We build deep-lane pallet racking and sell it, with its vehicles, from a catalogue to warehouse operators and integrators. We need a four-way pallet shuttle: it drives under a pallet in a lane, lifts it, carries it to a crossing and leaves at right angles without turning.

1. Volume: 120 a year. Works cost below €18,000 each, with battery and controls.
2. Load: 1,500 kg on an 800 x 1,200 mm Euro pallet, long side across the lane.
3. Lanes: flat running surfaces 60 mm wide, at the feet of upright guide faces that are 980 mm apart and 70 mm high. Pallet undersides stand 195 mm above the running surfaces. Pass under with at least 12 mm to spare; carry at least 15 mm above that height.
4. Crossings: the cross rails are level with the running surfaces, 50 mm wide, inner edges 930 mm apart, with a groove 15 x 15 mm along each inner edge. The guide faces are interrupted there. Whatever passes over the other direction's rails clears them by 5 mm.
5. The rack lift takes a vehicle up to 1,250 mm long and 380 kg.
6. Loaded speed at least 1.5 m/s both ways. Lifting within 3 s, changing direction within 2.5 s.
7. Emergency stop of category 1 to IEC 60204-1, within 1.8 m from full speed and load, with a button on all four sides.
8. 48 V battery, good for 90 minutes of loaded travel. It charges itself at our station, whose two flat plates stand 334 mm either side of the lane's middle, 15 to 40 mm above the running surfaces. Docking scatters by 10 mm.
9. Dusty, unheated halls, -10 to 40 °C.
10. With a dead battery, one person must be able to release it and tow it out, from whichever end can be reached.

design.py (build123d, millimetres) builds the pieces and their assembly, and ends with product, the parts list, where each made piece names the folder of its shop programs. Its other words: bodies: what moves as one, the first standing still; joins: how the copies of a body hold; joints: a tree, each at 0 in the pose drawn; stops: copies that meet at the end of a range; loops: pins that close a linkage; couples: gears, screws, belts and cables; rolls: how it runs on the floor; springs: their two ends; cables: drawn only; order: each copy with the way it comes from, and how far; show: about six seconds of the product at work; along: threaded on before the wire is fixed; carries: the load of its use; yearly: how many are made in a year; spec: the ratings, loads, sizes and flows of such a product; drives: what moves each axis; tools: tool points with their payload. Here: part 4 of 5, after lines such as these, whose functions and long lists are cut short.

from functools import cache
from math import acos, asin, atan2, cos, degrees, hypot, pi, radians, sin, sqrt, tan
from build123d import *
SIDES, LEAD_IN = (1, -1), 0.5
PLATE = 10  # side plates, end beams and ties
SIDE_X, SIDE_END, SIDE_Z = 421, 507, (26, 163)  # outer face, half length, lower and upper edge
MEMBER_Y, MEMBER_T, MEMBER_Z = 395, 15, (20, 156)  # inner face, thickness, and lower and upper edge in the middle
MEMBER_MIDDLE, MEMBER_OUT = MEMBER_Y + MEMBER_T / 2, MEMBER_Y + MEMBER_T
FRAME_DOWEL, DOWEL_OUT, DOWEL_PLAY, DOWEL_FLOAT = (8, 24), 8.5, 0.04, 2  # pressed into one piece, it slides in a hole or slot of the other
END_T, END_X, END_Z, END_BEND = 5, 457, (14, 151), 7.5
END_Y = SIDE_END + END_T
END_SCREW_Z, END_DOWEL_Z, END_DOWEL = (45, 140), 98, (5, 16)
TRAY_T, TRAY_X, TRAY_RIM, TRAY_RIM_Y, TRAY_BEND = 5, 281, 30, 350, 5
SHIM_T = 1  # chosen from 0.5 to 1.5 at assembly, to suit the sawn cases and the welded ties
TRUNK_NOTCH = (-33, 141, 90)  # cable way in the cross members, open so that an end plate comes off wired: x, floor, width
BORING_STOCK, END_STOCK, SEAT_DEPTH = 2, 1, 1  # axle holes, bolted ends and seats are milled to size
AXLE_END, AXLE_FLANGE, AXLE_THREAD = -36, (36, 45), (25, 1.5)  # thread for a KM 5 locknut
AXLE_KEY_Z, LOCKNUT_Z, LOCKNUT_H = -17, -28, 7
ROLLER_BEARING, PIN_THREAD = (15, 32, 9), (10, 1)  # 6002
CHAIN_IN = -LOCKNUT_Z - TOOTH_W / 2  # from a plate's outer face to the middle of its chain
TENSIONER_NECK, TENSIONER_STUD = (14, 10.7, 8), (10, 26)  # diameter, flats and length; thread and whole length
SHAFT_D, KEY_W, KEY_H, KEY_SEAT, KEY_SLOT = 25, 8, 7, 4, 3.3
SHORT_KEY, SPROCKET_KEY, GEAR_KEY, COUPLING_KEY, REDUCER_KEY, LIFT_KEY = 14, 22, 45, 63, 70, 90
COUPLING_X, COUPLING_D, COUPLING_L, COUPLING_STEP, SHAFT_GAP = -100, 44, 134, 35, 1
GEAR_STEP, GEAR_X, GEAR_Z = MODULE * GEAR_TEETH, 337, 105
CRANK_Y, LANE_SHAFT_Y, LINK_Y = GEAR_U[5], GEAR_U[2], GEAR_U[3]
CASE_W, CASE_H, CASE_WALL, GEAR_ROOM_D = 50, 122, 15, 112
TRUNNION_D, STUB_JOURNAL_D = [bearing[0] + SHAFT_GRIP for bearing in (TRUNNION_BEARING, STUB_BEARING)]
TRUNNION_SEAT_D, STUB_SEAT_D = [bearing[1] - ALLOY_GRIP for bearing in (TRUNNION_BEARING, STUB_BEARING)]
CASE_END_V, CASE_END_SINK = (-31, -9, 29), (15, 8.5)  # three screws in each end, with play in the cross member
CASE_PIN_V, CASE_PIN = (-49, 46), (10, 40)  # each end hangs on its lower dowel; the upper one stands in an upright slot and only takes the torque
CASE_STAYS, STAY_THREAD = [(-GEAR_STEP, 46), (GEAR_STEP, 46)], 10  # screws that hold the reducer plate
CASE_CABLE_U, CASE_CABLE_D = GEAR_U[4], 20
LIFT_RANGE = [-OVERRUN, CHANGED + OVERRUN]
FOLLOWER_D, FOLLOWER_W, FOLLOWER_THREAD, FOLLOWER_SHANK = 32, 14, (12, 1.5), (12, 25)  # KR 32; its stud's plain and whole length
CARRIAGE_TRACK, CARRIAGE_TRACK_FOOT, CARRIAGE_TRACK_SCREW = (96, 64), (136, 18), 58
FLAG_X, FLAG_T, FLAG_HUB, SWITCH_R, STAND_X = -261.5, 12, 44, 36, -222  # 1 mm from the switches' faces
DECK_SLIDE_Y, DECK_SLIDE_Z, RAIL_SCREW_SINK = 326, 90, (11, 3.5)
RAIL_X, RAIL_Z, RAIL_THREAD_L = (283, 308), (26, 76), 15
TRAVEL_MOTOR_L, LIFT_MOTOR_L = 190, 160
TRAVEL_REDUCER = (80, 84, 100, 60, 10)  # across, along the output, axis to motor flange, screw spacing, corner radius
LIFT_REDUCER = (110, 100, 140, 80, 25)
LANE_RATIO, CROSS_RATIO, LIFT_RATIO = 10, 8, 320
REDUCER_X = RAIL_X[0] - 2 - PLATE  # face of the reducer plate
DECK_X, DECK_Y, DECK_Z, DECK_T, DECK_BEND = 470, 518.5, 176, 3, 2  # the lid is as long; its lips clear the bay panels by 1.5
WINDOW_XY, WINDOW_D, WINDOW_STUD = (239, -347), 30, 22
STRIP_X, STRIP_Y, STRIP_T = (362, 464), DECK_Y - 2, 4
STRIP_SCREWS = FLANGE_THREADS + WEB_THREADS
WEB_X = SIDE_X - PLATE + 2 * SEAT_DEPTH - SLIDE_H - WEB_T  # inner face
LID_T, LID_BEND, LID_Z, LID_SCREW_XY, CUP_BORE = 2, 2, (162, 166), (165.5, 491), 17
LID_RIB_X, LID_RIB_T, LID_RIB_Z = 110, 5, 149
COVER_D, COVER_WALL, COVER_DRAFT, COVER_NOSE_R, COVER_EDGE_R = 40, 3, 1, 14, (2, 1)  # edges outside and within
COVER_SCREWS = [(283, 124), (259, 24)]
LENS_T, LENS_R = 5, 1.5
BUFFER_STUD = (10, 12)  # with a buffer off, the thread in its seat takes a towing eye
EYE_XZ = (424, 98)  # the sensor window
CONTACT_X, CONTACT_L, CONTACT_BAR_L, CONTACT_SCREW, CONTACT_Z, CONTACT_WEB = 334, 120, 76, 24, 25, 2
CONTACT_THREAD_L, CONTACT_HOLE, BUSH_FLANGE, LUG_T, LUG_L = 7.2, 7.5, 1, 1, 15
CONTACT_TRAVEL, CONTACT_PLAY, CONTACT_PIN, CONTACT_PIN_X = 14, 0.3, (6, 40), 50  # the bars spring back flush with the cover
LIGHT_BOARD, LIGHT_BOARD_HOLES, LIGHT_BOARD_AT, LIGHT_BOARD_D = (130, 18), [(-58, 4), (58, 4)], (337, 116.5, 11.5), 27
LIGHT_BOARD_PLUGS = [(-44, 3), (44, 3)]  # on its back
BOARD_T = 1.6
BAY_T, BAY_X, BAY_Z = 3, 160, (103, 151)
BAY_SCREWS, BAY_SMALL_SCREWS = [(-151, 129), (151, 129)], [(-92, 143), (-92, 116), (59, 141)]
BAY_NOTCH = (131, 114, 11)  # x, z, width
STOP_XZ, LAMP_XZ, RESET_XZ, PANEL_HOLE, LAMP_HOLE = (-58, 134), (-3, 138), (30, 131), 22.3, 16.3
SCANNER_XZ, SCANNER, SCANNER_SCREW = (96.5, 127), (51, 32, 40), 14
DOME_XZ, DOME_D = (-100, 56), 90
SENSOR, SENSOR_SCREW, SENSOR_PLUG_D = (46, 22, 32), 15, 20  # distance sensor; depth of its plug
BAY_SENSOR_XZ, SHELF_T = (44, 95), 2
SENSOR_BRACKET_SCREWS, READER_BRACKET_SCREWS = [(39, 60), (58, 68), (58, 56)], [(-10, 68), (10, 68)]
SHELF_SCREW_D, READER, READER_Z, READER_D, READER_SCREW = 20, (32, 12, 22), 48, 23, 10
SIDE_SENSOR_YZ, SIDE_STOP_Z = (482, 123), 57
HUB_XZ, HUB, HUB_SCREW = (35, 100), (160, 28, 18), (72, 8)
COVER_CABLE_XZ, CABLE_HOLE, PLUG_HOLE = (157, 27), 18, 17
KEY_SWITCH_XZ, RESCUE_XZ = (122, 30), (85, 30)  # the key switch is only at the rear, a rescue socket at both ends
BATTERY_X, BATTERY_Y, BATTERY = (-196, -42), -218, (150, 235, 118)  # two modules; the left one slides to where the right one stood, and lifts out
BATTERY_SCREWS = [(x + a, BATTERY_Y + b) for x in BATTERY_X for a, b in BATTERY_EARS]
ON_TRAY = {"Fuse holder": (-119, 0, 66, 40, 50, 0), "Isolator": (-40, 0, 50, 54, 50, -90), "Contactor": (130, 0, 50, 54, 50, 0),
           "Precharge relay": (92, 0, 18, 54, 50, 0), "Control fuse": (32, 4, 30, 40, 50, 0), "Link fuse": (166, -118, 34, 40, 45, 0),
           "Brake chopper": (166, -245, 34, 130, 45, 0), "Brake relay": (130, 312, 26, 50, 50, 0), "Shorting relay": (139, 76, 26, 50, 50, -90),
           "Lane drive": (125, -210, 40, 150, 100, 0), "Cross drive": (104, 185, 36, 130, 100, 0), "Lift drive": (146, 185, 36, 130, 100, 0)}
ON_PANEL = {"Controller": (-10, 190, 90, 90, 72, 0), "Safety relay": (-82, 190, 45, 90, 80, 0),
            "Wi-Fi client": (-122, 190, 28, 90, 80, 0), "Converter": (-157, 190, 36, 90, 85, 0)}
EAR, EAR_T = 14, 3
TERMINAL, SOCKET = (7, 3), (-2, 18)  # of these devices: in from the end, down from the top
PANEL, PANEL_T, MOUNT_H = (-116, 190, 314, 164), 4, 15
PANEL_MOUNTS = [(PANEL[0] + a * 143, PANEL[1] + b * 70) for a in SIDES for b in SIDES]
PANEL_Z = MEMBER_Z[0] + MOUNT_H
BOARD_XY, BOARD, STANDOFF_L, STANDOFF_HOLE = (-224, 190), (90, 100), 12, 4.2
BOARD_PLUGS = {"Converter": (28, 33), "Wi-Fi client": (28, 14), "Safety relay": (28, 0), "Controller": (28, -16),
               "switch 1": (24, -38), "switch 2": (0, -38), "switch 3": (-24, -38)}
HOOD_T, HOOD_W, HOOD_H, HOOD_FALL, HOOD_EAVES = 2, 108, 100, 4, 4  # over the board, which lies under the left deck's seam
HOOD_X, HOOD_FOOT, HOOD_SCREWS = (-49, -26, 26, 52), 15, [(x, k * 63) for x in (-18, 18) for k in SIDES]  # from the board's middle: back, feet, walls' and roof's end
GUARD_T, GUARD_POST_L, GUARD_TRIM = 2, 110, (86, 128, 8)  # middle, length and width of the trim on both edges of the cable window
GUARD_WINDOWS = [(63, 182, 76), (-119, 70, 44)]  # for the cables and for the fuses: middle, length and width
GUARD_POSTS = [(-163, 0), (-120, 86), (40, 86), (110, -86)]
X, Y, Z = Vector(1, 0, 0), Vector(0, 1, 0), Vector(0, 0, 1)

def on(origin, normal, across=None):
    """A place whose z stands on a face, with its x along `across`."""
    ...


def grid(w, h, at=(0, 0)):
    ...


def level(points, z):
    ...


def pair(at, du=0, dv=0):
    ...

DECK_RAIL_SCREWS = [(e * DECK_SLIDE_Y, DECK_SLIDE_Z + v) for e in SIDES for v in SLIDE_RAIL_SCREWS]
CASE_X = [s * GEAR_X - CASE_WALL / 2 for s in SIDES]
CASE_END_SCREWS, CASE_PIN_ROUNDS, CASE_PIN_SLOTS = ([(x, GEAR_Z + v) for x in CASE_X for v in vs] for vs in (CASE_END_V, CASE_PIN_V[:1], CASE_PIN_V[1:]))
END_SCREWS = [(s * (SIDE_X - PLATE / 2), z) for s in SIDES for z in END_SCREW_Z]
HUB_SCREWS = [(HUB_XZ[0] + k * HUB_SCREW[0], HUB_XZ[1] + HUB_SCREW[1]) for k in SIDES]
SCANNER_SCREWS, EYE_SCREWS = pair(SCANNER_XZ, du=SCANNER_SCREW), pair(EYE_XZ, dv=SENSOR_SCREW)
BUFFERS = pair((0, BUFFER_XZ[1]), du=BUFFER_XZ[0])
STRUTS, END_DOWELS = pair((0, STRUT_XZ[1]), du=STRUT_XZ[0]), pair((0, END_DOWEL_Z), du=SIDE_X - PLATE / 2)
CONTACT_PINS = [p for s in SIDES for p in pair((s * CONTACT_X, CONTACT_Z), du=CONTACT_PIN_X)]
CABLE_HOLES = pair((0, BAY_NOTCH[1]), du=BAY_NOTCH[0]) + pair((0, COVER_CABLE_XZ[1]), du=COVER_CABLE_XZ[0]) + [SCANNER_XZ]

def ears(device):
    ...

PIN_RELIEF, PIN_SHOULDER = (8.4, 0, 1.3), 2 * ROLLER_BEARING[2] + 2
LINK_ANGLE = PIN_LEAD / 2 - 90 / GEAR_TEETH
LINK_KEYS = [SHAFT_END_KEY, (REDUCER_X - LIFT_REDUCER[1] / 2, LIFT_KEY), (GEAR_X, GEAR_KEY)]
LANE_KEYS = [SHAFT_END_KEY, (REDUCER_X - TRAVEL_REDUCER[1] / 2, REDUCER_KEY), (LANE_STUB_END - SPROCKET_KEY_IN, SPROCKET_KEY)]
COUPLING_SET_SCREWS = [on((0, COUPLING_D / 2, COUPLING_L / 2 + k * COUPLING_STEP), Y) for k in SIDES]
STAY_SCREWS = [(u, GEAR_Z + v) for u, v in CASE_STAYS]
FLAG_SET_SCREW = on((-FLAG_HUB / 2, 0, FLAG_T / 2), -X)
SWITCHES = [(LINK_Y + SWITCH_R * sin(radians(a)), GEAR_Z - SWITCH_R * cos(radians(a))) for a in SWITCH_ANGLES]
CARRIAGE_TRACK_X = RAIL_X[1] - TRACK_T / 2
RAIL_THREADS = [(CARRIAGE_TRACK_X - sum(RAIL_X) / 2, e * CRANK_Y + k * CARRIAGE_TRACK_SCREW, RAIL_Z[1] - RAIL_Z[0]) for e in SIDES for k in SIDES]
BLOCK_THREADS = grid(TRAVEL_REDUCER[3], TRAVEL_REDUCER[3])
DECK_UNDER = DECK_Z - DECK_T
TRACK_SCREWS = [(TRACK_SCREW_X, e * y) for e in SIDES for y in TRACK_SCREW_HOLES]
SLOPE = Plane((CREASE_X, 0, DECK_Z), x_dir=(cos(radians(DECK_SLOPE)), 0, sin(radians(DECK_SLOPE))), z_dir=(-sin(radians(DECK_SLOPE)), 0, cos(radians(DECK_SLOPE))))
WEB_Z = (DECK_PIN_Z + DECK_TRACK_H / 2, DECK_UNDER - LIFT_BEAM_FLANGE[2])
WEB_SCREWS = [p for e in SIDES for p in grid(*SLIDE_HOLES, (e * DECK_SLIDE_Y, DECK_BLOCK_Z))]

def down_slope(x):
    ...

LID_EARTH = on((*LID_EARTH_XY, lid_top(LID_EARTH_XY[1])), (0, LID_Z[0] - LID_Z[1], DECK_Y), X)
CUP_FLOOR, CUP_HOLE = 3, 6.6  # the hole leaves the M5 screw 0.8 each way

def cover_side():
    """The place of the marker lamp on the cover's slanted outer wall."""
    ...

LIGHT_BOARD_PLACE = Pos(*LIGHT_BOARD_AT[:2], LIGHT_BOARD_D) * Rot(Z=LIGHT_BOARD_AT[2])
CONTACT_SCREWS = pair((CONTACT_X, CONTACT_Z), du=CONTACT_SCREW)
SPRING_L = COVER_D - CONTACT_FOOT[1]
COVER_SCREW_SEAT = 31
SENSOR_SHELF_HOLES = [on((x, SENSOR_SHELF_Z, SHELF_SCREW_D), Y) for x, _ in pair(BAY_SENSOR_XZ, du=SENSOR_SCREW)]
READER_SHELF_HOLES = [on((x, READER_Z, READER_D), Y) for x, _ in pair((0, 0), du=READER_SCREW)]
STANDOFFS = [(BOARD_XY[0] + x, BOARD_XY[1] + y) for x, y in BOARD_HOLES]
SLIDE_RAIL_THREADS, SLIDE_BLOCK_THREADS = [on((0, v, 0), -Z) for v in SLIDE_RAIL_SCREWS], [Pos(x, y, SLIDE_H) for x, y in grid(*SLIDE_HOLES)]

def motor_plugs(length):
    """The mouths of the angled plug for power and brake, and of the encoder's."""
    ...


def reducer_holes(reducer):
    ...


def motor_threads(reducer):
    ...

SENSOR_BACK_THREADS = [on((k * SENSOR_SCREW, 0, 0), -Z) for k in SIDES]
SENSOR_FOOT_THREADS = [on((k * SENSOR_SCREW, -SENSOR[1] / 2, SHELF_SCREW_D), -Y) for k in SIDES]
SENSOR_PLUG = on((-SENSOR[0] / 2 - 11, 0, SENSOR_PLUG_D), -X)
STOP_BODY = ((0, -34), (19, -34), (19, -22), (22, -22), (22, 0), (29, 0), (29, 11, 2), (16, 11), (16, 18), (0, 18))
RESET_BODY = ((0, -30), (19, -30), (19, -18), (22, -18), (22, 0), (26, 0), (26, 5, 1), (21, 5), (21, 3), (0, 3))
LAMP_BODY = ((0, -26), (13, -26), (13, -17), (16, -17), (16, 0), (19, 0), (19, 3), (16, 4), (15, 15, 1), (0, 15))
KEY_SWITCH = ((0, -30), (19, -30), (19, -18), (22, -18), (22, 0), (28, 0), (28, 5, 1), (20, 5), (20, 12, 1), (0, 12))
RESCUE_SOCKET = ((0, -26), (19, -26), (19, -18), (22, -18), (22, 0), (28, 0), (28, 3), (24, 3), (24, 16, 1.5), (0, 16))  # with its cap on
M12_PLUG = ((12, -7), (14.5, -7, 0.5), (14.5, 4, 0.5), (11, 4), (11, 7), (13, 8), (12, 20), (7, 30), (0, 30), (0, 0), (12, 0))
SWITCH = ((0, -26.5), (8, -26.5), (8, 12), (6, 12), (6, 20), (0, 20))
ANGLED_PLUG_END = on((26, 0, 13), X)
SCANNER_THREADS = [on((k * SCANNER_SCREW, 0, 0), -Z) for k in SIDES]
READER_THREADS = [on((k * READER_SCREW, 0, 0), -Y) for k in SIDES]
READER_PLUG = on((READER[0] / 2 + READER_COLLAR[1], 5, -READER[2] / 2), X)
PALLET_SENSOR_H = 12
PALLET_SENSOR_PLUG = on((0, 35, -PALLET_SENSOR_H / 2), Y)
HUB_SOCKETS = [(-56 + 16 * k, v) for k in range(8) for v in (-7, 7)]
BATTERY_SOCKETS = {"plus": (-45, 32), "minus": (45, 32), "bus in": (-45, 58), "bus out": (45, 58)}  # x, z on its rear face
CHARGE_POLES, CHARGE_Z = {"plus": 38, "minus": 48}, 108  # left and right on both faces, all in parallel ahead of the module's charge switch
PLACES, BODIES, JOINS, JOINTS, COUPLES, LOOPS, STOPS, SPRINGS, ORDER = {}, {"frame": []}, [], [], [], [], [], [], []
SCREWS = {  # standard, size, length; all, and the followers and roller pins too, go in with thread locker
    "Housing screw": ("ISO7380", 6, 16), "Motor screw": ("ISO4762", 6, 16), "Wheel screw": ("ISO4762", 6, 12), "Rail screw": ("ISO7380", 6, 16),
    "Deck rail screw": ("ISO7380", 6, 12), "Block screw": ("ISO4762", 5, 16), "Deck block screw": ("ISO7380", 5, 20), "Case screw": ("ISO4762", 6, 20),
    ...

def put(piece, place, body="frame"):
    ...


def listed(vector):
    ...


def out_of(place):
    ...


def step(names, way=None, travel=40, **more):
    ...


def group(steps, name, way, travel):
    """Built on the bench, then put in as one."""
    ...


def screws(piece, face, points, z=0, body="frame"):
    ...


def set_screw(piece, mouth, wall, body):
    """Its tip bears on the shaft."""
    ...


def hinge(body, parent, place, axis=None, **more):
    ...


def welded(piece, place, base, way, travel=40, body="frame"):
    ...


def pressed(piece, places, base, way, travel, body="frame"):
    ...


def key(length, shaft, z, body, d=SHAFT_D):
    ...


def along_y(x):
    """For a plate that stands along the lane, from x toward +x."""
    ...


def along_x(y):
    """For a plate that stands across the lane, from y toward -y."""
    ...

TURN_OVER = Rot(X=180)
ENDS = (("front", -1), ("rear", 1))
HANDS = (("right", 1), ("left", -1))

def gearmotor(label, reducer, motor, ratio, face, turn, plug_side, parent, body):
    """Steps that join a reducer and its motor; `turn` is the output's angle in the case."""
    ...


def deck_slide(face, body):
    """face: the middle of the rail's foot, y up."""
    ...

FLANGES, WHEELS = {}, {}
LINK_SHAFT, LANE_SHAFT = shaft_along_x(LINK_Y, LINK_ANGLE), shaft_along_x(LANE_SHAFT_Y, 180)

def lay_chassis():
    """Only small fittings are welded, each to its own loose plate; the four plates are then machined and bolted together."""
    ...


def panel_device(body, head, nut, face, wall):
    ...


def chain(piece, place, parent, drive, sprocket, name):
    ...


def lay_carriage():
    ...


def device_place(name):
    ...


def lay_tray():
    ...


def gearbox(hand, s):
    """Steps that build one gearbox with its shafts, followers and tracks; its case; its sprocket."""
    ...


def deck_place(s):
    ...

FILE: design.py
def lifting_beam(hand, s):
    """It is lowered with its slides onto the tracks; the rails find their place before they are tightened."""
    body, place = f"{hand} deck", deck_place(s)
    web = put("Lifting beam", place * along_y(WEB_X), body)
    bench = [step(web), welded("Beam flange", place * Pos(Z=WEB_Z[1]), web, Z, body=body)]  # MAG stitches on both sides, and no full seam
    bench += [step(deck_slide(place * on((SIDE_X - PLATE + SEAT_DEPTH, e * DECK_SLIDE_Y, DECK_SLIDE_Z), -X, -Y), body), X * s) for e in SIDES]
    bench.append(step([put("Deck block screw", place * on((WEB_X, y, z), -X), body) for y, z in WEB_SCREWS], -X * s, 22))
    return group(bench, f"{hand} lifting beam", Z, 160) + [screws("Deck rail screw", place * along_y(SIDE_X), DECK_RAIL_SCREWS, -RAIL_SCREW_SINK[1]),
                                                            screws("Beam screw", place, TRACK_SCREWS, DECK_UNDER, body)]


def lay_drives():
    """Both gearboxes, the shafts between them and two gearmotors go into the chassis as one module; it is dowelled first and screwed tight after."""
    (right, right_case, right_sprocket), (left, left_case, left_sprocket) = gearbox("right", 1), gearbox("left", -1)
    shafts, plate = ((LANE_SHAFT, "lane"), (LINK_SHAFT, "lift")), along_y(REDUCER_X)
    hinge("lane", "frame", LANE_SHAFT)
    hinge("lift", "frame", LINK_SHAFT, range=LIFT_RANGE)
    motors = [step(put("Reducer plate", plate))]
    for label, reducer, motor, ratio, screw, (shaft, body), across, turn in (("Lane", TRAVEL_REDUCER, "Travel", LANE_RATIO, "Reducer screw", shafts[0], -Y, 270),
                                                                             ("Lift", LIFT_REDUCER, "Lift", LIFT_RATIO, "Lift reducer screw", shafts[1], Y, LINK_ANGLE - 90)):
        face = on(shaft.position + X * REDUCER_X, X, across)
        motors += group(gearmotor(label, reducer, motor, ratio, face, turn, -Z, "frame", body), f"{body} gearmotor", -X, 40)
        motors.append(screws(screw, face * TURN_OVER, reducer_holes(reducer), SCREWS[screw][2] - PLATE))
    steps = right + [key(length, shaft, z, body) for (shaft, body), (z, length) in zip(shafts, (LANE_KEYS[1], LINK_KEYS[1]))]
    steps += [step([put("Plate stay", plate * Pos(*p, PLATE)) for p in STAY_SCREWS], -X)] + group(motors, "gearmotors", -X, 400)
    steps.append(screws("Stay screw", along_y(GEAR_X + CASE_W / 2), STAY_SCREWS, -STAY_THREAD - 0.5))
    flag = LINK_SHAFT * Pos(Z=FLAG_X)
    left += [key(SHORT_KEY, flag, FLAG_T / 2, "lift"), step(put("Flag", flag, "lift"), X, 170), set_screw("Set screw M5", flag * FLAG_SET_SCREW, (FLAG_HUB - SHAFT_D) / 2, "lift")]
    tighten = []
    for shaft, body in shafts:
        sleeve = shaft * Pos(Z=COUPLING_X - COUPLING_L / 2)
        steps += [key(COUPLING_KEY, shaft, COUPLING_X + COUPLING_STEP, body), step(put("Coupling", sleeve, body), -X, 70)]
        left.append(key(COUPLING_KEY, shaft, COUPLING_X - COUPLING_STEP, body))
        tighten += [set_screw("Set screw M6", sleeve * mouth, (COUPLING_D - SHAFT_D) / 2, body) for mouth in COUPLING_SET_SCREWS]
    ORDER.extend(group(steps + group(left, "left gearbox", -X, 70) + tighten, "drive module", Z, 150))
    for _, e in ENDS:
        ORDER.append(step([put("Case shim", along_x(e * (MEMBER_Y - SHIM_T / 2) + SHIM_T / 2) * Pos(x, GEAR_Z)) for x in CASE_X], Z, 130))
        for case, x in zip((right_case, left_case), CASE_X):
            ORDER.append(pressed("Case pin", [on((x, e * MEMBER_OUT, GEAR_Z + v), -Y * e) for v in CASE_PIN_V], case, Y * e, CASE_PIN[1] + 1))
    for _, e in ENDS:
        ORDER.append(step([put("Gearbox screw", on((x, e * (MEMBER_OUT - CASE_END_SINK[1]), z), Y * e)) for x, z in CASE_END_SCREWS], Y * e, 35))
    ORDER.append(screws("Track screw", Pos(Z=RAIL_Z[1] + CARRIAGE_TRACK_FOOT[1]), [(s * CARRIAGE_TRACK_X, y) for s in SIDES for _, y, _ in RAIL_THREADS], 0, "carriage"))
    for (hand, s), sprocket in zip(HANDS, (right_sprocket, left_sprocket)):
        ORDER.extend([chain("Lane chain", along_y(s * (SIDE_X - CHAIN_IN)), "frame", "lane", sprocket, hand), *lifting_beam(hand, s)])
    ORDER.extend(move for name, _ in ENDS + HANDS for wheel in WHEELS[name] if not wheel["driven"] for move in wheel["unit"])
    ORDER.extend(move for name, _ in ENDS + HANDS for wheel in WHEELS[name] for move in wheel["rim"])


def lay_electrics():
    floor, panel = Pos(Z=MEMBER_Z[0]), Pos(Z=PANEL_Z + PANEL_T)
    ORDER.extend([step([put("Battery", floor * Pos(x, BATTERY_Y)) for x in BATTERY_X], Z, 160), screws("Screw M5x8", floor, BATTERY_SCREWS, EAR_T)])
    plate = put("Electrical plate", Pos(Z=PANEL_Z))
    posts = [put("Standoff", Pos(*p, PANEL_Z)) for p in STANDOFFS]
    JOINS.extend([post, plate, "press"] for post in posts)  # self-clinching
    steps = [step(plate), step(posts, -Z, 15), step(put("Interface board", Pos(*BOARD_XY, PANEL_Z + STANDOFF_L)), Z),
             screws("Screw M3x6", Pos(Z=PANEL_Z + STANDOFF_L), STANDOFFS, BOARD_T)]
    for name, device in ON_PANEL.items():
        steps += [step(put(name, device_place(name)), Z), screws("Screw M4x8", panel, ears(device), EAR_T)]
    ORDER.extend([step([put("Rubber mount", floor * Pos(*p)) for p in PANEL_MOUNTS], Z, 160)] + group(steps, "control panel", Z, 160) + [screws("Screw M5x10", panel, PANEL_MOUNTS)])
    hood = panel * Pos(*BOARD_XY)
    ORDER.extend([step(put("Board hood", hood), Z, 130), screws("Screw M4x8", hood, HOOD_SCREWS, HOOD_T)])
    guard = floor * Pos(Z=GUARD_POST_L)
    sheet, trims = put("Shaft guard", guard), [put("Edge trim", guard * Pos(GUARD_TRIM[0], k * GUARD_WINDOWS[0][2] / 2, GUARD_T / 2) * Rot(Z=90 - 90 * k)) for k in SIDES]
    JOINS.extend([trim, sheet, "clamp"] for trim in trims)
    ORDER.extend([step([put("Guard post", floor * Pos(*p)) for p in GUARD_POSTS], Z, 160), screws("Strip screw", floor * TURN_OVER, [(x, -y) for x, y in GUARD_POSTS], TRAY_T)])
    ORDER.extend(group([step(sheet)] + [step(trim, -Y * k, 10) for trim, k in zip(trims, SIDES)], "shaft guard", Z, 40) + [screws("Screw M5x10", guard, GUARD_POSTS, GUARD_T)])


def end_face(e):
    return on((0, e * END_Y, 0), Y * e, -X * e)


def light_board_place(s):
    return Pos(s * LIGHT_BOARD_AT[0], LIGHT_BOARD_AT[1], LIGHT_BOARD_D) * Rot(Z=s * LIGHT_BOARD_AT[2])


def side_plug_place(s):
    return Pos(s * (SIDE_X + SENSOR_PLUG_D), SIDE_SENSOR_YZ[1], SIDE_SENSOR_YZ[0] - SENSOR_PLUG.position.X - END_Y) * Rot(Z=90 + 38 * s)


EYE = Pos(*EYE_XZ) * Rot(Z=90)
EYE_PLUG = on((EYE * SENSOR_PLUG).position, -Y, -X)


def lay_end(end, e):
    face, out = end_face(e), Y * e
    bay, back, shelf = face * Pos(Z=BAY_T), face * Rot(Y=180) * Pos(Z=END_T), face * Pos(Z=BAY_T + SHELF_T)
    behind = lambda points: [(-x, z) for x, z in points]
    plate, grommets = put("Rear end plate" if e > 0 else "End plate", face), [put("Grommet", back * Pos(*p)) for p in behind(CABLE_HOLES)]
    JOINS.extend([grommet, plate, "press"] for grommet in grommets)
    steps = [step(plate), *[welded("Buffer seat", face * Pos(*p), plate, out) for p in BUFFERS],
             pressed("Contact pin", [face * Pos(*p, -END_T) for p in CONTACT_PINS], plate, out, 10)]
    pins = dict(zip(CONTACT_PINS, steps[-1]["put"]))
    steps += [step(grommets, -out, 10), step(put("Bay panel", face), out), screws("Screw M5x8", bay, BAY_SCREWS), screws("Screw M3x6", bay, BAY_SMALL_SCREWS),
              step(put("Antenna plate", face), out)]
    sensor = bay * Pos(*BAY_SENSOR_XZ)
    bench = [step(put("Sensor bracket", bay)), step([put("Distance sensor", sensor), put("Sensor window", sensor)], Z)]
    bench += [step([put("Screw M4x8", bay * hole * TURN_OVER * Pos(Z=SHELF_T)) for hole in SENSOR_SHELF_HOLES], -Z, 10)]
    bench.append(step([put(piece, sensor * SENSOR_PLUG) for piece in ("Sensor plug", "Sensor plug ring")], out_of(sensor * SENSOR_PLUG), 12))
    steps += group(bench, f"{end} distance sensor", out, 50) + [screws("Screw M4x10", shelf, SENSOR_BRACKET_SCREWS)]
    reader = bay * Pos(0, READER_Z, READER_D)
    bench = [step(put("Reader bracket", bay)), step([put("Position sensor" + part, reader) for part in ("", " cap", " window", " plug")], Z)]
    bench += [step([put("Screw M3x6", bay * hole * TURN_OVER * Pos(Z=SHELF_T)) for hole in READER_SHELF_HOLES], -Z, 10)]
    steps += group(bench, f"{end} position sensor", out, 50) + [screws("Screw M4x10", shelf, READER_BRACKET_SCREWS)]
    scanner, eye = bay * Pos(*SCANNER_XZ), face * EYE
    steps += [step([put("Code reader", scanner), put("Code reader window", scanner)], out), screws("Screw M4x12", back, behind(SCANNER_SCREWS))]
    steps += [step([put("Distance sensor", eye), put("Sensor window", eye)], out), screws("Eye screw", back, behind(EYE_SCREWS))]
    for *pieces, at in (("Stop button", "Stop head", "Button nut", STOP_XZ), ("Reset button", "Reset cap", "Button nut", RESET_XZ),
                        ("Lamp", "Lamp lens", "Lamp nut", LAMP_XZ), ("Antenna", None, "Lamp nut", DOME_XZ)):
        steps += panel_device(*pieces, bay * Pos(*at), BAY_T + (END_T if at == DOME_XZ else 0))
    steps += [step(put("Sensor hub", back * Pos(*behind([HUB_XZ])[0])), -out), screws("Screw M4x8", back, behind(HUB_SCREWS), EAR_T + 1)]
    for piece, at in [("Rescue socket", RESCUE_XZ)] + ([("Key switch", KEY_SWITCH_XZ)] if e > 0 else []):
        steps += panel_device(piece, None, "Button nut", face * Pos(*at), END_T)
    steps.append(step([put("Buffer", face * Pos(*p, PLATE)) for p in BUFFERS], out, BUFFER_STUD[1] + 2))
    ORDER.extend(group(steps, f"{end} end plate", out, 60) + [screws("Block screw", face, END_SCREWS), screws("Rail screw", face, STRUTS)])
    ORDER.append(step(put("Angled plug", face * EYE_PLUG), -Z, 10))
    for hand, s in HANDS:
        ORDER.append(step(put("Angled plug", face * side_plug_place(s)), out, 12))
        other = Location() if s > 0 else Rot(Y=180)
        mirrored = lambda points: [(s * x, z) for x, z in points]
        cover, lens = put(f"{hand.title()} cover", face), put("Lens", face * Pos(Z=COVER_D + 0.5 - LENS_T / 2) * other * Pos(Z=-LENS_T / 2))
        side = cover_side()
        normal = out_of(side)
        lamp = face * on((s * side.position.X, side.position.Y, side.position.Z), (s * normal.X, 0, normal.Z), (-normal.Z, 0, s * normal.X))
        marker = put("Marker lamp", lamp)
        JOINS.extend([[lens, cover, "glue"], [marker, cover, "glue"]])
        board = face * light_board_place(s)
        contact, body = face * Pos(s * CONTACT_X, 0, COVER_D), f"{end} {hand} contact"
        holder, feet = put("Contact holder", contact, body), pair((s * CONTACT_X, CONTACT_Z), du=CONTACT_PIN_X)
        outer, inner = [face * Pos(*p, COVER_D - COVER_WALL - BUSH_FLANGE) for p in mirrored(CONTACT_SCREWS)]
        slider = [step(holder), step(put("Contact bar", contact, body), out), step([put("Contact bush", bush, body) for bush in (outer, inner)], -out, 10),
                  step(put("Cable lug", inner * Rot(Y=180) * Rot(Z=90), body), -out, 10),
                  step([put("Screw M4x12", bush * TURN_OVER * Pos(Z=lug), body) for bush, lug in ((outer, 0), (inner, LUG_T))], -out, 14)]
        bench = [step(cover), step(lens, out, 10), step(marker, out_of(lamp), 10), step(put("Light board", board), -out),
                 step([put("Board screw", board * Pos(*p) * TURN_OVER) for p in LIGHT_BOARD_HOLES], -out, 10), *group(slider, body, -out, 60)]
        springs = [put("Contact spring", face * Pos(*p)) for p in feet]
        SPRINGS.extend({"copy": spring, "from": ["frame", listed((face * Pos(*p)).position)], "to": [body, listed((face * Pos(*p, SPRING_L)).position)]}
                       for spring, p in zip(springs, feet))
        JOINTS.append({"name": body, "type": "slide", "on": "frame", "moves": body, "at": listed((contact * Pos(Y=CONTACT_Z)).position),
                       "axis": listed(-out), "range": [0, CONTACT_TRAVEL]})
        STOPS.extend({"joint": body, "at": at, "between": [holder, stop]} for at, stop in ((0, cover), (CONTACT_TRAVEL, pins[feet[0]])))
        ORDER.extend([step(springs, out), *group(bench, f"{end} {hand} cover", out, 60), screws("Cover screw", face, mirrored(COVER_SCREWS), COVER_SCREW_SEAT)])


def pallet_sensor_place(s):
    return deck_place(s) * Location(SLOPE) * Pos(down_slope(WINDOW_XY[0]), WINDOW_XY[1], -DECK_T)


def lay_top():
    for hand, s in HANDS:
        body, place, sensor = f"{hand} deck", deck_place(s), pallet_sensor_place(s)
        panel, ends = put("Deck panel", place, body), [put("Deck end", place * along_x(y), body) for y in (DECK_T - DECK_Y, DECK_Y)]
        feet = [sensor * TURN_OVER * Pos(*p) for p in pair((0, 0), dv=WINDOW_STUD)]
        studs = [put("Stud", foot * Pos(Z=-DECK_T), body) for foot in feet]
        JOINS.extend([end, panel, "weld"] for end in ends)  # TIG stitches 20 long every 80, ground flush, and no full seam
        JOINS.extend([stud, panel, "press"] for stud in studs)  # self-clinching
        up = out_of(sensor)
        bench = [step(panel), step(ends[0], -Y * s), step(ends[1], Y * s), step(studs, up, 25), step(put("Pallet sensor", sensor, body), -up, 25),
                 step([put("Sensor nut", foot * Pos(Z=PALLET_SENSOR_H), body) for foot in feet], -up, 10)]
        ORDER.extend(group(bench, body + " panel", Z, 60) + [step(put("Strip", place * Pos(Z=DECK_Z), body), Z), screws("Strip screw", place, STRIP_SCREWS, DECK_Z + STRIP_T, body)])
    lid, corners = put("Lid", Location()), grid(2 * LID_SCREW_XY[0], 2 * LID_SCREW_XY[1])
    under = [put("Lid rib", along_y(s * LID_RIB_X - LID_RIB_T / 2)) for s in SIDES] + [put("Lid cup", Pos(*p, END_Z[1])) for p in corners]
    JOINS.extend([piece, lid, "weld"] for piece in under)  # TIG stitches, and no full seam
    earth = [screws("Screw M5x10", LID_EARTH, [(0, 0)]), step(put("Earth nut", LID_EARTH * TURN_OVER * Pos(Z=LID_T)), -out_of(LID_EARTH), 10)]
    ORDER.extend(group([step(lid), step(under, -Z), *earth], "lid", Z, 40) + [screws("Screw M5x8", Pos(Z=END_Z[1]), corners, CUP_FLOOR)])


lay_chassis()
lay_carriage()
lay_tray()
lay_drives()
lay_electrics()
for end_name, end_sign in ENDS:
    lay_end(end_name, end_sign)
lay_top()


# ---------------------------------------------------------------- cables
# Ties hold them to the shaft guard and to each other; ties, and most plugs and lugs, are left out

CABLES = []
TRUNK_Z, GUARD_TOP = TRUNK_NOTCH[1] + 6, MEMBER_Z[0] + GUARD_POST_L + GUARD_T
TRUNK_X = {"antenna": -68, "stop": -61, "hub": -50, "key": -39, "rescue": -30, "plus": -20, "minus": -11}  # side by side in the notches of the cross members
RED_CORE, ORANGE, GREY_SHEATH, VIOLET = "#b02018 rubber", "#e0701c rubber", "#6a6d70 rubber", "#5a3a8a rubber"
POLES = {"plus": RED_CORE, "minus": "black rubber"}


def run(corners, radius, body="frame"):
    """Straight runs from corner to corner, joined by arcs."""
    points = [Vector(p) for p in corners]
    ways = [(b - a).normalized() for a, b in zip(points, points[1:])]
    through = [(points[0], ways[0])]
    for p, a, b in zip(points[1:], ways, ways[1:]):
        reach = radius * tan(radians(a.get_angle(b)) / 2)
        through += [(p - a * reach, a), (p + b * reach, b)]
    through.append((points[-1], ways[-1]))
    apart = [k for k in range(len(through)) if k == len(through) - 1 or (through[k][0] - through[k + 1][0]).length > 0.3]
    return [[body, [round(v, 2) for v in through[k][0]], listed(through[k][1])] for k in apart]


def cable(d, *corners, finish="black rubber", moving=()):
    """moving: a body and the corners on it; from the last of them the cable hangs free in a loop."""
    first = run(moving[1:], 3 * d, moving[0]) if moving else []
    CABLES.append({"d": d, "finish": finish, "through": first + run(corners, 3 * d)})


def terminal(name, end, across=0):
    *_, length, h, _ = (ON_TRAY | ON_PANEL)[name]
    return (device_place(name) * Pos(across, end * (length / 2 - TERMINAL[0]), h - TERMINAL[1])).position


def socket(name, end, across=0):
    *_, length, h, _ = (ON_TRAY | ON_PANEL)[name]
    return (device_place(name) * Pos(across, end * (length / 2 - SOCKET[0]), h - SOCKET[1])).position


def battery_socket(module, name):
    x, z = BATTERY_SOCKETS[name]
    return Vector(BATTERY_X[module] + x, BATTERY_Y + BATTERY[1] / 2 + 10, MEMBER_Z[0] + z)


def charge_socket(module, end, side, pole):
    return Vector(BATTERY_X[module] + side * CHARGE_POLES[pole], BATTERY_Y + end * (BATTERY[1] / 2 + 4), MEMBER_Z[0] + CHARGE_Z)


def board_plug(name):
    return Vector(BOARD_XY) + Vector(*BOARD_PLUGS[name], PANEL_Z + STANDOFF_L + BOARD_T)


def above(point, z):
    return Vector(point.X, point.Y, z)


def down_to(point, z):
    return above(point, z), point


def bridge(start, end, z):
    return start, above(start, z), above(end, z), end


def u_turn(start, end, y):
    return start, Vector(start.X, y, start.Z), Vector(end.X, y, end.Z), end


def jog(start, end, first, second):
    """From a socket along y to `first`, slanting across to `second`, and along y into the other socket."""
    return start, Vector(start.X, first, start.Z), Vector(end.X, second, end.Z), end


def wire_battery():
    for module, pole, across, *ys in ((0, "plus", -24, -52, -52), (0, "minus", -8, -78, -52), (1, "plus", 8, -78, -52), (1, "minus", 24, -52, -52)):
        cable(8, *jog(battery_socket(module, pole), socket("Fuse holder", -1, across), *ys), finish=POLES[pole])
    for pole, y in (("plus", -365), ("minus", -358)):
        cable(6, *u_turn(charge_socket(0, -1, 1, pole), charge_socket(1, -1, -1, pole), y), finish=POLES[pole])
    bus = battery_socket(1, "bus out")
    cable(4, *u_turn(battery_socket(0, "bus out"), battery_socket(1, "bus in"), bus.Y + 12), finish=VIOLET)
    cable(4, bus, bus + Y * 16, *[(10, y, bus.Z) for y in (-45, 112)], (10, 112, 124), *down_to(terminal("Controller", -1), 124), finish=VIOLET)


def wire_power():
    cable(8, *bridge(terminal("Fuse holder", -1, -22), terminal("Isolator", -1, -8), 100), finish=RED_CORE)
    cable(8, *bridge(terminal("Isolator", 1), terminal("Contactor", 1, -18), 118), finish=RED_CORE)
    cable(8, *bridge(terminal("Fuse holder", -1, 16), terminal("Contactor", -1, -18), 118))
    cable(4, *bridge(terminal("Fuse holder", 1, 28), terminal("Isolator", -1, -19), 81))
    for name, end, *poles in (("Lane drive", 1, (8, 4), (18, 14)), ("Cross drive", -1, (-8, 3), (1, 12)), ("Lift drive", -1, (10, -6), (19, 4))):
        for (outlet, across), finish in zip(poles, POLES.values()):
            cable(6.5, *bridge(terminal("Contactor", -end, outlet), terminal(name, end, across), GUARD_TOP + 5.5), finish=finish)
    for k, finish in zip((-1, 1), POLES.values()):
        cable(6.5, *jog(socket("Contactor", -1, 5 * k), socket("Link fuse", 1, 4 + 5 * k), 2 * k - 46, 2 * k - 74), finish=finish)
        cable(6, socket("Link fuse", -1, 5 * k), socket("Brake chopper", 1, 5 * k), finish=finish)
    cable(6.5, *bridge(terminal("Isolator", 1, -14), terminal("Control fuse", 1, -9), 90), finish=RED_CORE)
    cable(6.5, *bridge(terminal("Fuse holder", -1, 28), terminal("Control fuse", -1, -9), 88))
    cable(5, *bridge(terminal("Control fuse", 1, 10), terminal("Precharge relay", 1), 102))
    cable(5, *jog(socket("Precharge relay", -1), socket("Link fuse", 1, -10), -62, -78))
    cable(5, *bridge(terminal("Control fuse", 1), terminal("Converter", -1), 137))
    cable(5, *bridge(terminal("Converter", 1, -8), board_plug("Converter"), 137))
    for name, across in (("Wi-Fi client", -8), ("Safety relay", -13), ("Controller", -40)):
        cable(4, *bridge(board_plug(name), terminal(name, 1, across), 130), finish=GREY_SHEATH)


def wire_motors():
    for label, length, end, d in (("Lane", TRAVEL_MOTOR_L, -1, 11), ("Lift", LIFT_MOTOR_L, 1, 10)):
        power, encoder = [(FLANGES[label] * plug).position for plug in motor_plugs(length)]
        port = socket(f"{label} drive", end)
        cable(d, *bridge(power, terminal(f"{label} drive", end, -15), power.Z + 3 * d), finish=ORANGE)
        cable(6, encoder, (port.X, encoder.Y, port.Z), port, finish=GREY_SHEATH)
    power, encoder = [(FLANGES["Cross"] * plug).position for plug in motor_plugs(TRAVEL_MOTOR_L)]
    cable(11, (-20, 262, 112), (10, 262, 112), (48, 262, 151), *down_to(terminal("Cross drive", 1, -4), 151), finish=ORANGE, moving=("carriage", power, power - Y * 4))
    port = socket("Cross drive", 1)
    cable(6, (-60, 248, 96), (20, 248, 100), (60, 271, port.Z), (port.X, 271, port.Z), port, finish=GREY_SHEATH,
          moving=("carriage", encoder, encoder + Z * 18, encoder + Z * 18 - Y * 22))


def wire_brakes():
    lift, short = socket("Lift drive", 1, -9), socket("Lift drive", -1, 11)
    lane = terminal("Brake relay", -1, -1)
    cable(5, lane, above(lane, 145), (121, 250, 145), *down_to(terminal("Lane drive", 1, -8), 145), finish=GREY_SHEATH)
    cable(5, *bridge(terminal("Brake relay", -1, -9), terminal("Cross drive", 1, 10), 135), finish=GREY_SHEATH)
    cable(5, lift, *down_to(terminal("Brake relay", -1, 7), lift.Z), finish=GREY_SHEATH)
    cable(7, short, *down_to(terminal("Shorting relay", 1, -4), short.Z), finish=ORANGE)
    supply, coil = socket("Contactor", 1), socket("Shorting relay", -1)
    cable(4, *jog(supply, coil - X * 13, 48, 48), coil, finish=GREY_SHEATH)
    heat, port = terminal("Brake chopper", -1), socket("Lane drive", -1, 10)
    cable(4, heat, above(heat, port.Z), (port.X, heat.Y, port.Z), port, finish=GREY_SHEATH)

def wire_control():
    ahead = lambda point: point - Y * 16
    cross, lift, lane = [socket("Cross drive", -1, k) for k in (-4, 4)], [socket("Lift drive", -1, k) for k in (-4, 4)], socket("Lane drive", 1, -5)
    start, coil = terminal("Controller", -1, 37), socket("Precharge relay", 1)
    cable(4, start, above(start, 126), above(ahead(cross[0]), 126), ahead(cross[0]), cross[0], finish=VIOLET)
    cable(4, cross[1], ahead(cross[1]), ahead(lift[0]), lift[0], finish=VIOLET)
    cable(4, lift[1], ahead(lift[1]), (165, 98, 87), (165, -70, 87), lane + Y * 30, lane, finish=VIOLET)
    cable(4, coil, (coil.X, 76, coil.Z), (coil.X, 76, 121), *down_to(terminal("Controller", -1, 29), 121), finish=GREY_SHEATH)
    ethernet = socket("Controller", -1), socket("Wi-Fi client", -1)
    cable(5, ethernet[0], *map(ahead, ethernet), ethernet[1], finish=GREY_SHEATH)
    cable(4, *bridge(terminal("Safety relay", 1, 14), terminal("Controller", 1, -20), 130), finish=GREY_SHEATH)
    cable(4, *bridge(terminal("Safety relay", -1, 16), terminal("Cross drive", -1, -12), 131), finish=GREY_SHEATH)
    cable(4, *bridge(terminal("Safety relay", -1, 8), terminal("Contactor", -1, -5), 136), finish=GREY_SHEATH)
    for k, (y, z) in enumerate(SWITCHES):
        tail, x = Vector(STAND_X + SWITCH[-1][1], y, z), STAND_X + 32 + 5 * k
        over_shaft = [(x, y, z + 20)] if y < LINK_Y - SHAFT_D else []
        cable(3, tail, (x, y, z), *over_shaft, (x, 105, z + 20), (x, 135 + 3 * k, 72 + 8 * k), *down_to(board_plug(f"switch {k + 1}"), 72 + 8 * k))
    for hand, s in HANDS:
        stop, hole = Vector(s * (SIDE_X + STOP_BODY[0][1]), 0, SIDE_STOP_Z), Vector(s * GEAR_X, CASE_CABLE_U, GEAR_Z)
        over = [(294, hole.Y, 157), (165, hole.Y, 157), (135, 170, 135), (-60, 170, 135)] if s > 0 else [(-294, hole.Y, 129), (-286, 122, 129), (-112, 122, 129)]
        cable(4, stop, stop - X * (13 * s), (s * 374, 100, stop.Z), (s * 374, 135, hole.Z), hole + X * (37 * s), hole - X * (43 * s), *over,
              *down_to(terminal("Safety relay", -1, 0 if s > 0 else -16), over[-1][2]))
        plug, place = pallet_sensor_place(s) * PALLET_SENSOR_PLUG, deck_place(s)
        inward = [(place * Pos(*p)).position for p in ((215, -200, 151), (160, -200, 151), (130, -200, 136))]
        inward += [Vector(60, -200, 136), Vector(42, -150, 142)] if s > 0 else []
        cable(4, *inward, *down_to(terminal("Controller", -s, 20), inward[-1].Z),
              moving=(f"{hand} deck", plug.position, plug.position + out_of(plug) * 6))


def wire_end(end, e):
    """Corners are (x, z, depth) on the end plate, as seen from outside."""
    face = end_face(e)
    at = lambda *corners: [(face * Pos(*p)).position for p in corners]
    trunk = lambda name: [Vector(TRUNK_X[name], e * y, TRUNK_Z) for y in (MEMBER_OUT + 20, MEMBER_Y - 20)]
    behind, (notch_x, notch_z, _) = -END_T - HUB[2] - 19, BAY_NOTCH

    def to_hub(column, row):
        u, v = HUB_SOCKETS[2 * column + row]
        return at((HUB_XZ[0] - u, HUB_XZ[1] + v, behind), (HUB_XZ[0] - u, HUB_XZ[1] + v, -END_T - HUB[2]))

    def from_back(xz, section):
        return at((*xz, BAY_T + section[0][1]), (*xz, behind - 3))

    sensor, reader = Vector(*BAY_SENSOR_XZ, BAY_T) + (SENSOR_PLUG * Pos(Z=M12_PLUG[-3][1])).position, Vector(0, READER_Z, BAY_T + READER_D) + READER_PLUG.position
    cable(5, *at(sensor, sensor - X * 8, (-58, 102, 19), (-91, 108, 15), (-notch_x, notch_z - 2, 15), (-notch_x, notch_z - 2, behind)), *to_hub(6, 1))
    loop = [(55, 48), (86, 50), (108, 59), (122, 78), (notch_x, notch_z - 2)]
    cable(5, *at(reader, reader + X * 8, *level(loop, reader.Z), (*loop[-1], behind)), *to_hub(0, 1))
    cable(4, *at((*SCANNER_XZ, BAY_T), (*SCANNER_XZ, behind)), *to_hub(1, 1))
    cable(4, *from_back(RESET_XZ, RESET_BODY), *to_hub(3, 1))
    cable(4, *from_back(LAMP_XZ, LAMP_BODY), *to_hub(5, 1))
    hub = to_hub(7, 1)
    cable(6, *hub[::-1], above(hub[0], TRUNK_Z) - X * 10, *trunk("hub"), *down_to(terminal("Controller", e, -32), TRUNK_Z), finish=GREY_SHEATH)
    cable(4, *from_back(STOP_XZ, STOP_BODY), *trunk("stop"), (TRUNK_X["stop"], 190 + e * 110, TRUNK_Z), *down_to(terminal("Safety relay", e, -6), TRUNK_Z))
    cable(4, *at((*DOME_XZ, BAY_T - 18), (*DOME_XZ, -30), (DOME_XZ[0], 135, -30), (DOME_XZ[0], TRUNK_Z, -55)), *trunk("antenna"),
          (TRUNK_X["antenna"], 190 + e * 130, TRUNK_Z), *down_to(terminal("Wi-Fi client", e, 5), 135))
    high = TRUNK_Z + 6
    if e > 0:
        leads = [("key", KEY_SWITCH_XZ, KEY_SWITCH, down_to(terminal("Fuse holder", 1, 18), high)),
                 ("rescue", RESCUE_XZ, RESCUE_SOCKET, ((20, 345, high), (80, 335, 140), *down_to(terminal("Brake relay", 1), 140)))]
    else:  # the front socket's lead runs the whole length under the lid, and ends beside the rear one's
        leads = [("rescue", RESCUE_XZ, RESCUE_SOCKET, ((TRUNK_X["rescue"], 300, high), (20, 318, high), (78, 322, 132), *down_to(terminal("Brake relay", 1, -8), 132)))]
    for name, xz, section, way in leads:
        cable(4, *at((*xz, section[0][1]), (*xz, -52), (xz[0], high, -52)), *[above(p, high) for p in trunk(name)], *way)

    for (hand, s), pole in zip(HANDS, POLES):
        side = lambda *corners: at(*[(s * x, z, d) for x, z, d in corners])
        x, z = COVER_CABLE_XZ
        out = lambda dx, dz: side((215, 52 + dz, 13), (x + dx, z + dz, 13), (x + dx, z + dz, behind))
        inner, outer = [(LIGHT_BOARD_PLACE * Pos(*p)).position for p in LIGHT_BOARD_PLUGS]
        plug, marker = side_plug_place(1) * ANGLED_PLUG_END, cover_side() * Pos(Z=-6)
        cable(4, *side(plug.position, plug.position + out_of(plug) * 14, (335, 118, 10)), *out(-1, 4), *to_hub(*((0, 0) if s > 0 else (7, 0))))
        cable(4, *side(inner, above(inner, 15)), *out(-4, 0), *to_hub(*((1, 0) if s > 0 else (6, 0))))
        cable(3, *side(marker.position, marker.position - out_of(marker) * 6, (428, 35, 18), (403, 35, 7), (403, 105, 7), above(outer, 10), outer))
        if s > 0:
            eye = (EYE_PLUG * ANGLED_PLUG_END).position
            cable(4, *side(eye, eye - X * 10, (340, 46, 6), (280, 46, 6)), *out(3.5, 2), *to_hub(2, 0))
        lug = Vector(CONTACT_X - CONTACT_SCREW, CONTACT_Z + LUG_L, COVER_D - COVER_WALL - BUSH_FLANGE - 3.2)
        charge = charge_socket(1, e, 1, pole)
        lead = side((280, 62, 24), (250, 52, 22), (200, 30, 14), (x + 1, z - 3, 13), (x + 1, z - 3, -28), (x - 16, 62, -28), (x - 16, 122, -28), (x - 45, TRUNK_Z - 7, -56))
        lead.append(Vector(TRUNK_X[pole], lead[-1].Y, lead[-1].Z))  # it crosses under the others
        fall = [(charge.X, charge.Y + e * 40, TRUNK_Z), charge + Y * (e * 8), charge]
        cable(6, *lead, *trunk(pole)[:1 + (e > 0)], *fall, finish=POLES[pole], moving=(f"{end} {hand} contact", *side(lug, lug + Y * 3)))


wire_battery()
wire_power()
wire_motors()
wire_brakes()
wire_control()
for end_name, end_sign in ENDS:
    wire_end(end_name, end_sign)


# ---------------------------------------------------------------- the product

S355, S235, DC01, C45, CRMO = "structural steel S355", "mild steel S235", "steel DC01", "steel C45", "alloy steel 42CrMo4"
FREE_CUTTING, AL6061, AL5052 = "free-cutting steel 11SMnPb30", "aluminium 6061-T6", "aluminium 5052-H32"
TREAD = "rubber PU"  # hot-cast polyurethane of 93 Shore A, 500 kg a wheel
BLACK, RED, GRAPHITE, GREY, ZINC = "#141416 paint", "#d8392e paint", "#3e3f41 paint", "#3a3d42 paint", "zinc steel"
BLACK_PLASTIC = "#141416 plastic"
YELLOW, GREEN, SILVER, DARK_SILVER = "#d2c25a plastic", "#4cf558 plastic", "#77777a paint", "#4e4e50 paint"
FOLLOWER, TENSIONER = "cam follower KR 32 with needle bearing", "idler sprocket 08B, 15 teeth, with ball bearing, on a stud M10 with flats"
DECK_SLIDE = "linear roller guide size 20, low long block (C0 63 kN, 840 N m in pitch), rail 148 long, tapped from below"
TRAVEL_MOTOR = "servo motor 48 V 1200 W, 3.8 N m at 3000 rpm, with a stopping brake of 10 N m (6 kJ a stop) and absolute encoder"
LIFT_MOTOR = "servo motor 48 V 750 W, 2.4 N m at 3000 rpm, with a brake of 3.2 N m and absolute encoder"
DISTANCE, POSITION, SCANNER_NAME = "laser distance sensor 24 V 1.5 W", "photoelectric position sensor 24 V 0.5 W", "code reader 24 V 2 W"
STOP, RESET, LAMP = "emergency stop switch 22 mm, two break contacts", "push button 22 mm, 24 V", "indicator lamp 16 mm, 24 V 0.4 W"
PLUG = "moulded cable plug M12, 4 poles"


def made(name, material, finish):
    return {"folder": name.lower().replace(" ", "_").replace("-", "_"), "material": material, "finish": finish}


def bought(name, finish, grams, tapped=None):
    return {"bought": name, "finish": finish, "grams": grams, **({"threads": tapped} if tapped else {})}


def threads(outer, d, pitch, mouths, depth):
    return [{"male": outer, "d": d, "pitch": pitch, "from": listed(m.position), "to": listed(m.position - out_of(m) * depth)} for m in mouths]


def male(d, pitch, start, end):
    return threads(True, d, pitch, [Pos(Z=start)], start - end)


def female(d, pitch, mouths, depth):
    return threads(False, d, pitch, mouths, depth)


def reducer_name(ratio):
    return f"right-angle planetary reducer {ratio}:1 with hollow shaft"


def motor_taps(reducer):
    return female(6, 1, motor_threads(reducer), 14)


PIECES = {name: made(name, material, finish) for name, material, finish in (
    ("Side plate", S355, BLACK), ("Left side plate", S355, BLACK), ("Button seat", S235, BLACK), ("Front member", S355, BLACK), ("Rear member", S355, BLACK),
    ("Lifting boss", S355, BLACK), ("Strut", S235, BLACK), ("Rear end plate", S355, BLACK), ("Buffer seat", S355, BLACK),
    ("Roller bracket", S355, BLACK), ("End plate", S355, BLACK), ("Floor tray", S235, BLACK), ("Axle housing", C45, "blackened steel"),
    ("Axle", CRMO, ZINC), ("Bearing spacer", FREE_CUTTING, "steel"), ("Axle sleeve", FREE_CUTTING, "steel"),
    ("Wheel sprocket", C45, "blackened steel"), ("Drive sprocket", C45, "blackened steel"), ("Lane hub", S355, GRAPHITE), ("Lane tyre", TREAD, YELLOW),
    ("Cross hub", S355, GRAPHITE), ("Flanged hub", S355, GRAPHITE), ("Chain guide", "acetal (POM)", "#c4c4c2 plastic"),
    ("Cross tyre", TREAD, YELLOW), ("Flanged tyre", TREAD, YELLOW), ("Guide roller", "acetal (POM)", "#c4c4c2 plastic"), ("Roller pin", CRMO, ZINC),
    ("Gear case", AL6061, "aluminium"), ("Gear cover", AL6061, "aluminium"), ("Case shim", "stainless steel 304", "stainless steel"),
    ("Crank gear", CRMO, "steel"), ("Link gear", CRMO, "steel"), ("Idler gear", CRMO, "steel"), ("Link stub", C45, "steel"),
    ("Lane stub", C45, "steel"), ("Link shaft", C45, "steel"), ("Lane shaft", C45, "steel"), ("Cross shaft", C45, "steel"), ("Coupling", C45, "blackened steel"),
    ("Reducer plate", S355, ZINC), ("Plate stay", FREE_CUTTING, ZINC), ("Deck track", CRMO, "blackened steel"),
    ("Carriage track", CRMO, "blackened steel"), ("Flag", S235, ZINC), ("Switch stand", DC01, ZINC), ("Carriage rail", S355, GREY),
    ("Guide bar", C45, "blackened steel"), ("Guide shoe", "phosphor bronze", "bronze"),
    ("Tie", S355, GREY), ("Slide shim", "stainless steel 304", "stainless steel"), ("End beam", S355, GREY), ("Bearing block", AL6061, "aluminium"),
    ("Lifting beam", S355, BLACK), ("Beam flange", S355, BLACK), ("Contact spring", "spring steel", "steel"),
    ("Deck panel", DC01, RED), ("Deck end", DC01, RED), ("Strip", S235, GRAPHITE), ("Lid", DC01, RED),
    ("Lid rib", S355, RED), ("Lid cup", S235, BLACK), ("Right cover", "PC-ABS", BLACK_PLASTIC), ("Left cover", "PC-ABS", BLACK_PLASTIC),
    ("Lens", "acrylic", GREEN), ("Light board", "FR4", "#1c6b35 plastic"), ("Contact holder", "PA12", "#2c2c2e plastic"),
    ("Contact bush", "brass C360", "nickel"), ("Contact bar", "brass C360", "nickel"), ("Bay panel", AL5052, SILVER),
    ("Antenna plate", AL5052, DARK_SILVER), ("Sensor bracket", AL5052, DARK_SILVER), ("Reader bracket", AL5052, SILVER),
    ("Electrical plate", AL5052, "aluminium"), ("Shaft guard", DC01, ZINC), ("Board hood", AL5052, "aluminium"), ("Interface board", "FR4", "#1c6b35 plastic"),
)}
PIECES["Roller pin"]["threads"] = male(*PIN_THREAD, PIN_RELIEF[1], -PLATE)
PIECES["Roller bracket"]["threads"] = female(*PIN_THREAD, [Pos(Z=PLATE)], PLATE)
PIECES |= {name: {"bought": f"{standard} M{size}x{length}"} for name, (standard, size, length) in SCREWS.items()}
PIECES["Cover screw"]["finish"] = "blackened steel"
for seen in ("Wheel screw", "Strip screw", "Beam screw", "Screw M5x10", "Screw M5x8", "Screw M4x10", "Screw M3x6"):
    PIECES[seen]["finish"] = ZINC
PIECES |= {
    "Outer ring 6206": bought("sealed ball bearing 6206-2RS C3", "steel", 140),
    "Inner ring 6206": bought("sealed ball bearing 6206-2RS C3", "steel", 60),
    "Outer ring 6002": {"bought": "BEARING 6002"},
    "Inner ring 6002": {"bought": "BEARING 6002"},
    "Outer ring 6005": bought("sealed ball bearing 6005-2RS C3", "steel", 56),
    "Inner ring 6005": bought("sealed ball bearing 6005-2RS C3", "steel", 24),
    "Outer ring 6912": bought("sealed ball bearing 6912-2RS C3", "steel", 133),
    "Inner ring 6912": bought("sealed ball bearing 6912-2RS C3", "steel", 57),
    "Outer ring 6910": bought("sealed ball bearing 6910-2RS", "steel", 91),
    "Inner ring 6910": bought("sealed ball bearing 6910-2RS", "steel", 39),
    "Outer ring 6905": bought("sealed ball bearing 6905-2RS C3", "steel", 29),
    "Inner ring 6905": bought("sealed ball bearing 6905-2RS C3", "steel", 13),
    "Key 8x7x14": bought("parallel key DIN 6885 A 8x7x14", "steel", 6),
    "Key 8x7x22": bought("parallel key DIN 6885 A 8x7x22", "steel", 9),
    "Key 8x7x45": bought("parallel key DIN 6885 A 8x7x45", "steel", 19),
    "Key 8x7x63": bought("parallel key DIN 6885 A 8x7x63", "steel", 26),
    "Key 8x7x70": bought("parallel key DIN 6885 A 8x7x70", "steel", 29),
    "Key 8x7x90": bought("parallel key DIN 6885 A 8x7x90", "steel", 38),
    "Idler washer": bought("support washer DIN 988 S 50x62x3", "steel", 25),
    "Idler ring": bought("spiral circlip for a bore of 72, two turns of flat spring wire", "steel", 8) | {"flexible": True},
    "Locknut": bought("self-locking shaft nut KM 5, M25x1.5", "steel", 28, female(*AXLE_THREAD, [Pos(Z=LOCKNUT_H)], LOCKNUT_H)),
    "Roller shim": bought("shim ring DIN 988 15x21x2", "steel", 2),
    "Dowel": bought("hardened dowel pin ISO 8734 10x35", "steel", 21),
    "End dowel": {"bought": "ISO2338 {}x{}".format(*END_DOWEL)},
    "Frame dowel": {"bought": "ISO2338 {}x{}".format(*FRAME_DOWEL)},
    "Contact pin": {"bought": "ISO2338 {}x{}".format(*CONTACT_PIN)},
    "Case pin": bought("dowel pin ISO 8735 10x40, with a thread to pull it", "steel", 22),
    "Follower stud": bought(FOLLOWER, "steel", 55, male(*FOLLOWER_THREAD, -FOLLOWER_SHANK[0], -FOLLOWER_SHANK[1])),
    "Follower roller": bought(FOLLOWER, "steel", 50),
    "Tensioner hub": bought(TENSIONER, "steel", 95, male(TENSIONER_STUD[0], 1.5, -TENSIONER_NECK[2], -TENSIONER_STUD[1])),
    "Tensioner wheel": bought(TENSIONER, ZINC, 150),
    "Tensioner washer": {"bought": "ISO7089 M10"},
    "Tensioner nut": {"bought": "ISO7040 M10"},
    "Lane chain": bought("roller chain 08B-1, 86 links with a connecting link", "blackened steel", 760),
    "Cross chain": bought("roller chain 08B-1, 98 links with a connecting link", "blackened steel", 870),
    "Deck rail": bought(DECK_SLIDE, "steel", 410, female(6, 1, SLIDE_RAIL_THREADS, 10)),
    "Deck block": bought(DECK_SLIDE, "steel", 480, female(5, 0.8, SLIDE_BLOCK_THREADS, 8)),
    "Travel motor": bought(TRAVEL_MOTOR, "#222428 paint", 4100),
    "Travel rotor": bought(TRAVEL_MOTOR, "steel", 900),
    "Lift motor": bought(LIFT_MOTOR, "#222428 paint", 2900),
    "Lift rotor": bought(LIFT_MOTOR, "steel", 650),
    "Lane reducer": bought(reducer_name(LANE_RATIO), "#3d5f8a paint", 3000, motor_taps(TRAVEL_REDUCER)),
    "Lane reducer output": bought(reducer_name(LANE_RATIO), "steel", 900),
    "Lane reducer input": bought(reducer_name(LANE_RATIO), "steel", 400),
    "Cross reducer": bought(reducer_name(CROSS_RATIO), "#3d5f8a paint", 3000, motor_taps(TRAVEL_REDUCER) + female(6, 1, [Pos(*p) for p in BLOCK_THREADS], 17)),
    "Cross reducer output": bought(reducer_name(CROSS_RATIO), "steel", 900),
    "Cross reducer input": bought(reducer_name(CROSS_RATIO), "steel", 400),
    "Lift reducer": bought(reducer_name(LIFT_RATIO), "#3d5f8a paint", 7200, motor_taps(LIFT_REDUCER)),
    "Lift reducer output": bought(reducer_name(LIFT_RATIO), "steel", 1050),
    "Lift reducer input": bought(reducer_name(LIFT_RATIO), "steel", 750),
    "Distance sensor": bought(DISTANCE, "#4aa3dc plastic", 55, female(4, 0.7, SENSOR_BACK_THREADS + SENSOR_FOOT_THREADS, 8) + threads(True, 12, 1, [SENSOR_PLUG], 10)),
    "Sensor plug": bought(PLUG, "#38383a plastic", 7),
    "Sensor plug ring": bought(PLUG, "nickel", 5, female(12, 1, [Pos()], 7)),
    "Angled plug": bought("moulded angled cable plug M12, 4 poles", "#38383a plastic", 14, female(12, 1, [Pos()], 7)),
    "Grommet": bought("push-in cable grommet for an 18 mm hole", "black rubber", 1),
    "Trunk grommet": bought("rubber edge grommet for plate of 15 mm, cut to length", "black rubber", 4),
    "Edge trim": bought("clip-on rubber edge trim for sheet of 2 mm, cut to length", "black rubber", 5),
    "Key switch": bought("key switch 22 mm, 48 V, the key comes out when off", "nickel", 45, male(22, 1, 0, -18)),
    "Rescue socket": bought("panel socket 22 mm, 24 V 5 A, with cap", "black plastic", 25, male(22, 1, 0, -18)),
    "Sensor window": bought(DISTANCE, "#34101f plastic", 2),
    "Stop button": bought(STOP, "#e6dc50 plastic", 30, male(22, 1, 0, -22)),
    "Stop head": bought(STOP, "#cc1f35 plastic", 8),
    "Reset button": bought(RESET, "#8a8d90 plastic", 22, male(22, 1, 0, -18)),
    "Reset cap": bought(RESET, "#d0d4d8 plastic", 2),
    "Lamp": bought(LAMP, "#9a9a9a plastic", 14, male(16, 1, 0, -17)),
    "Lamp lens": bought(LAMP, "#1f8a28 plastic", 1),
    "Button nut": bought("panel nut M22x1", "black plastic", 2, female(22, 1, [Pos(Z=5)], 5)),
    "Lamp nut": bought("panel nut M16x1", "steel", 3, female(16, 1, [Pos(Z=4)], 4)),
    "Antenna": bought("Wi-Fi dome antenna 2.4 and 5 GHz", "#4c4c4e plastic", 160, male(16, 1, 0, -18)),
    "Code reader": bought(SCANNER_NAME, "#8e8e90 paint", 130, female(4, 0.7, SCANNER_THREADS, 8)),
    "Code reader window": bought(SCANNER_NAME, "#1c1416 plastic", 8),
    "Position sensor": bought(POSITION, "#242022 plastic", 14, female(3, 0.5, READER_THREADS, 6)),
    "Position sensor cap": bought(POSITION, "#46b07c plastic", 6),
    "Position sensor window": bought(POSITION, "#34101f plastic", 1),
    "Position sensor plug": bought(POSITION, "nickel", 3),
    "Marker lamp": bought("LED marker lamp 24 V 0.5 W, green", GREEN, 4),
    "Pallet sensor": bought("reflex sensor 24 V 0.8 W, flat metal case", "#77787a paint", 45),
    "Sensor hub": bought("sensor hub 24 V with sixteen M8 sockets", "black plastic", 150),
    "Buffer": bought("rubber buffer 50x40 with stud M10", "black rubber", 125, male(BUFFER_STUD[0], 1.5, 0, -BUFFER_STUD[1])),
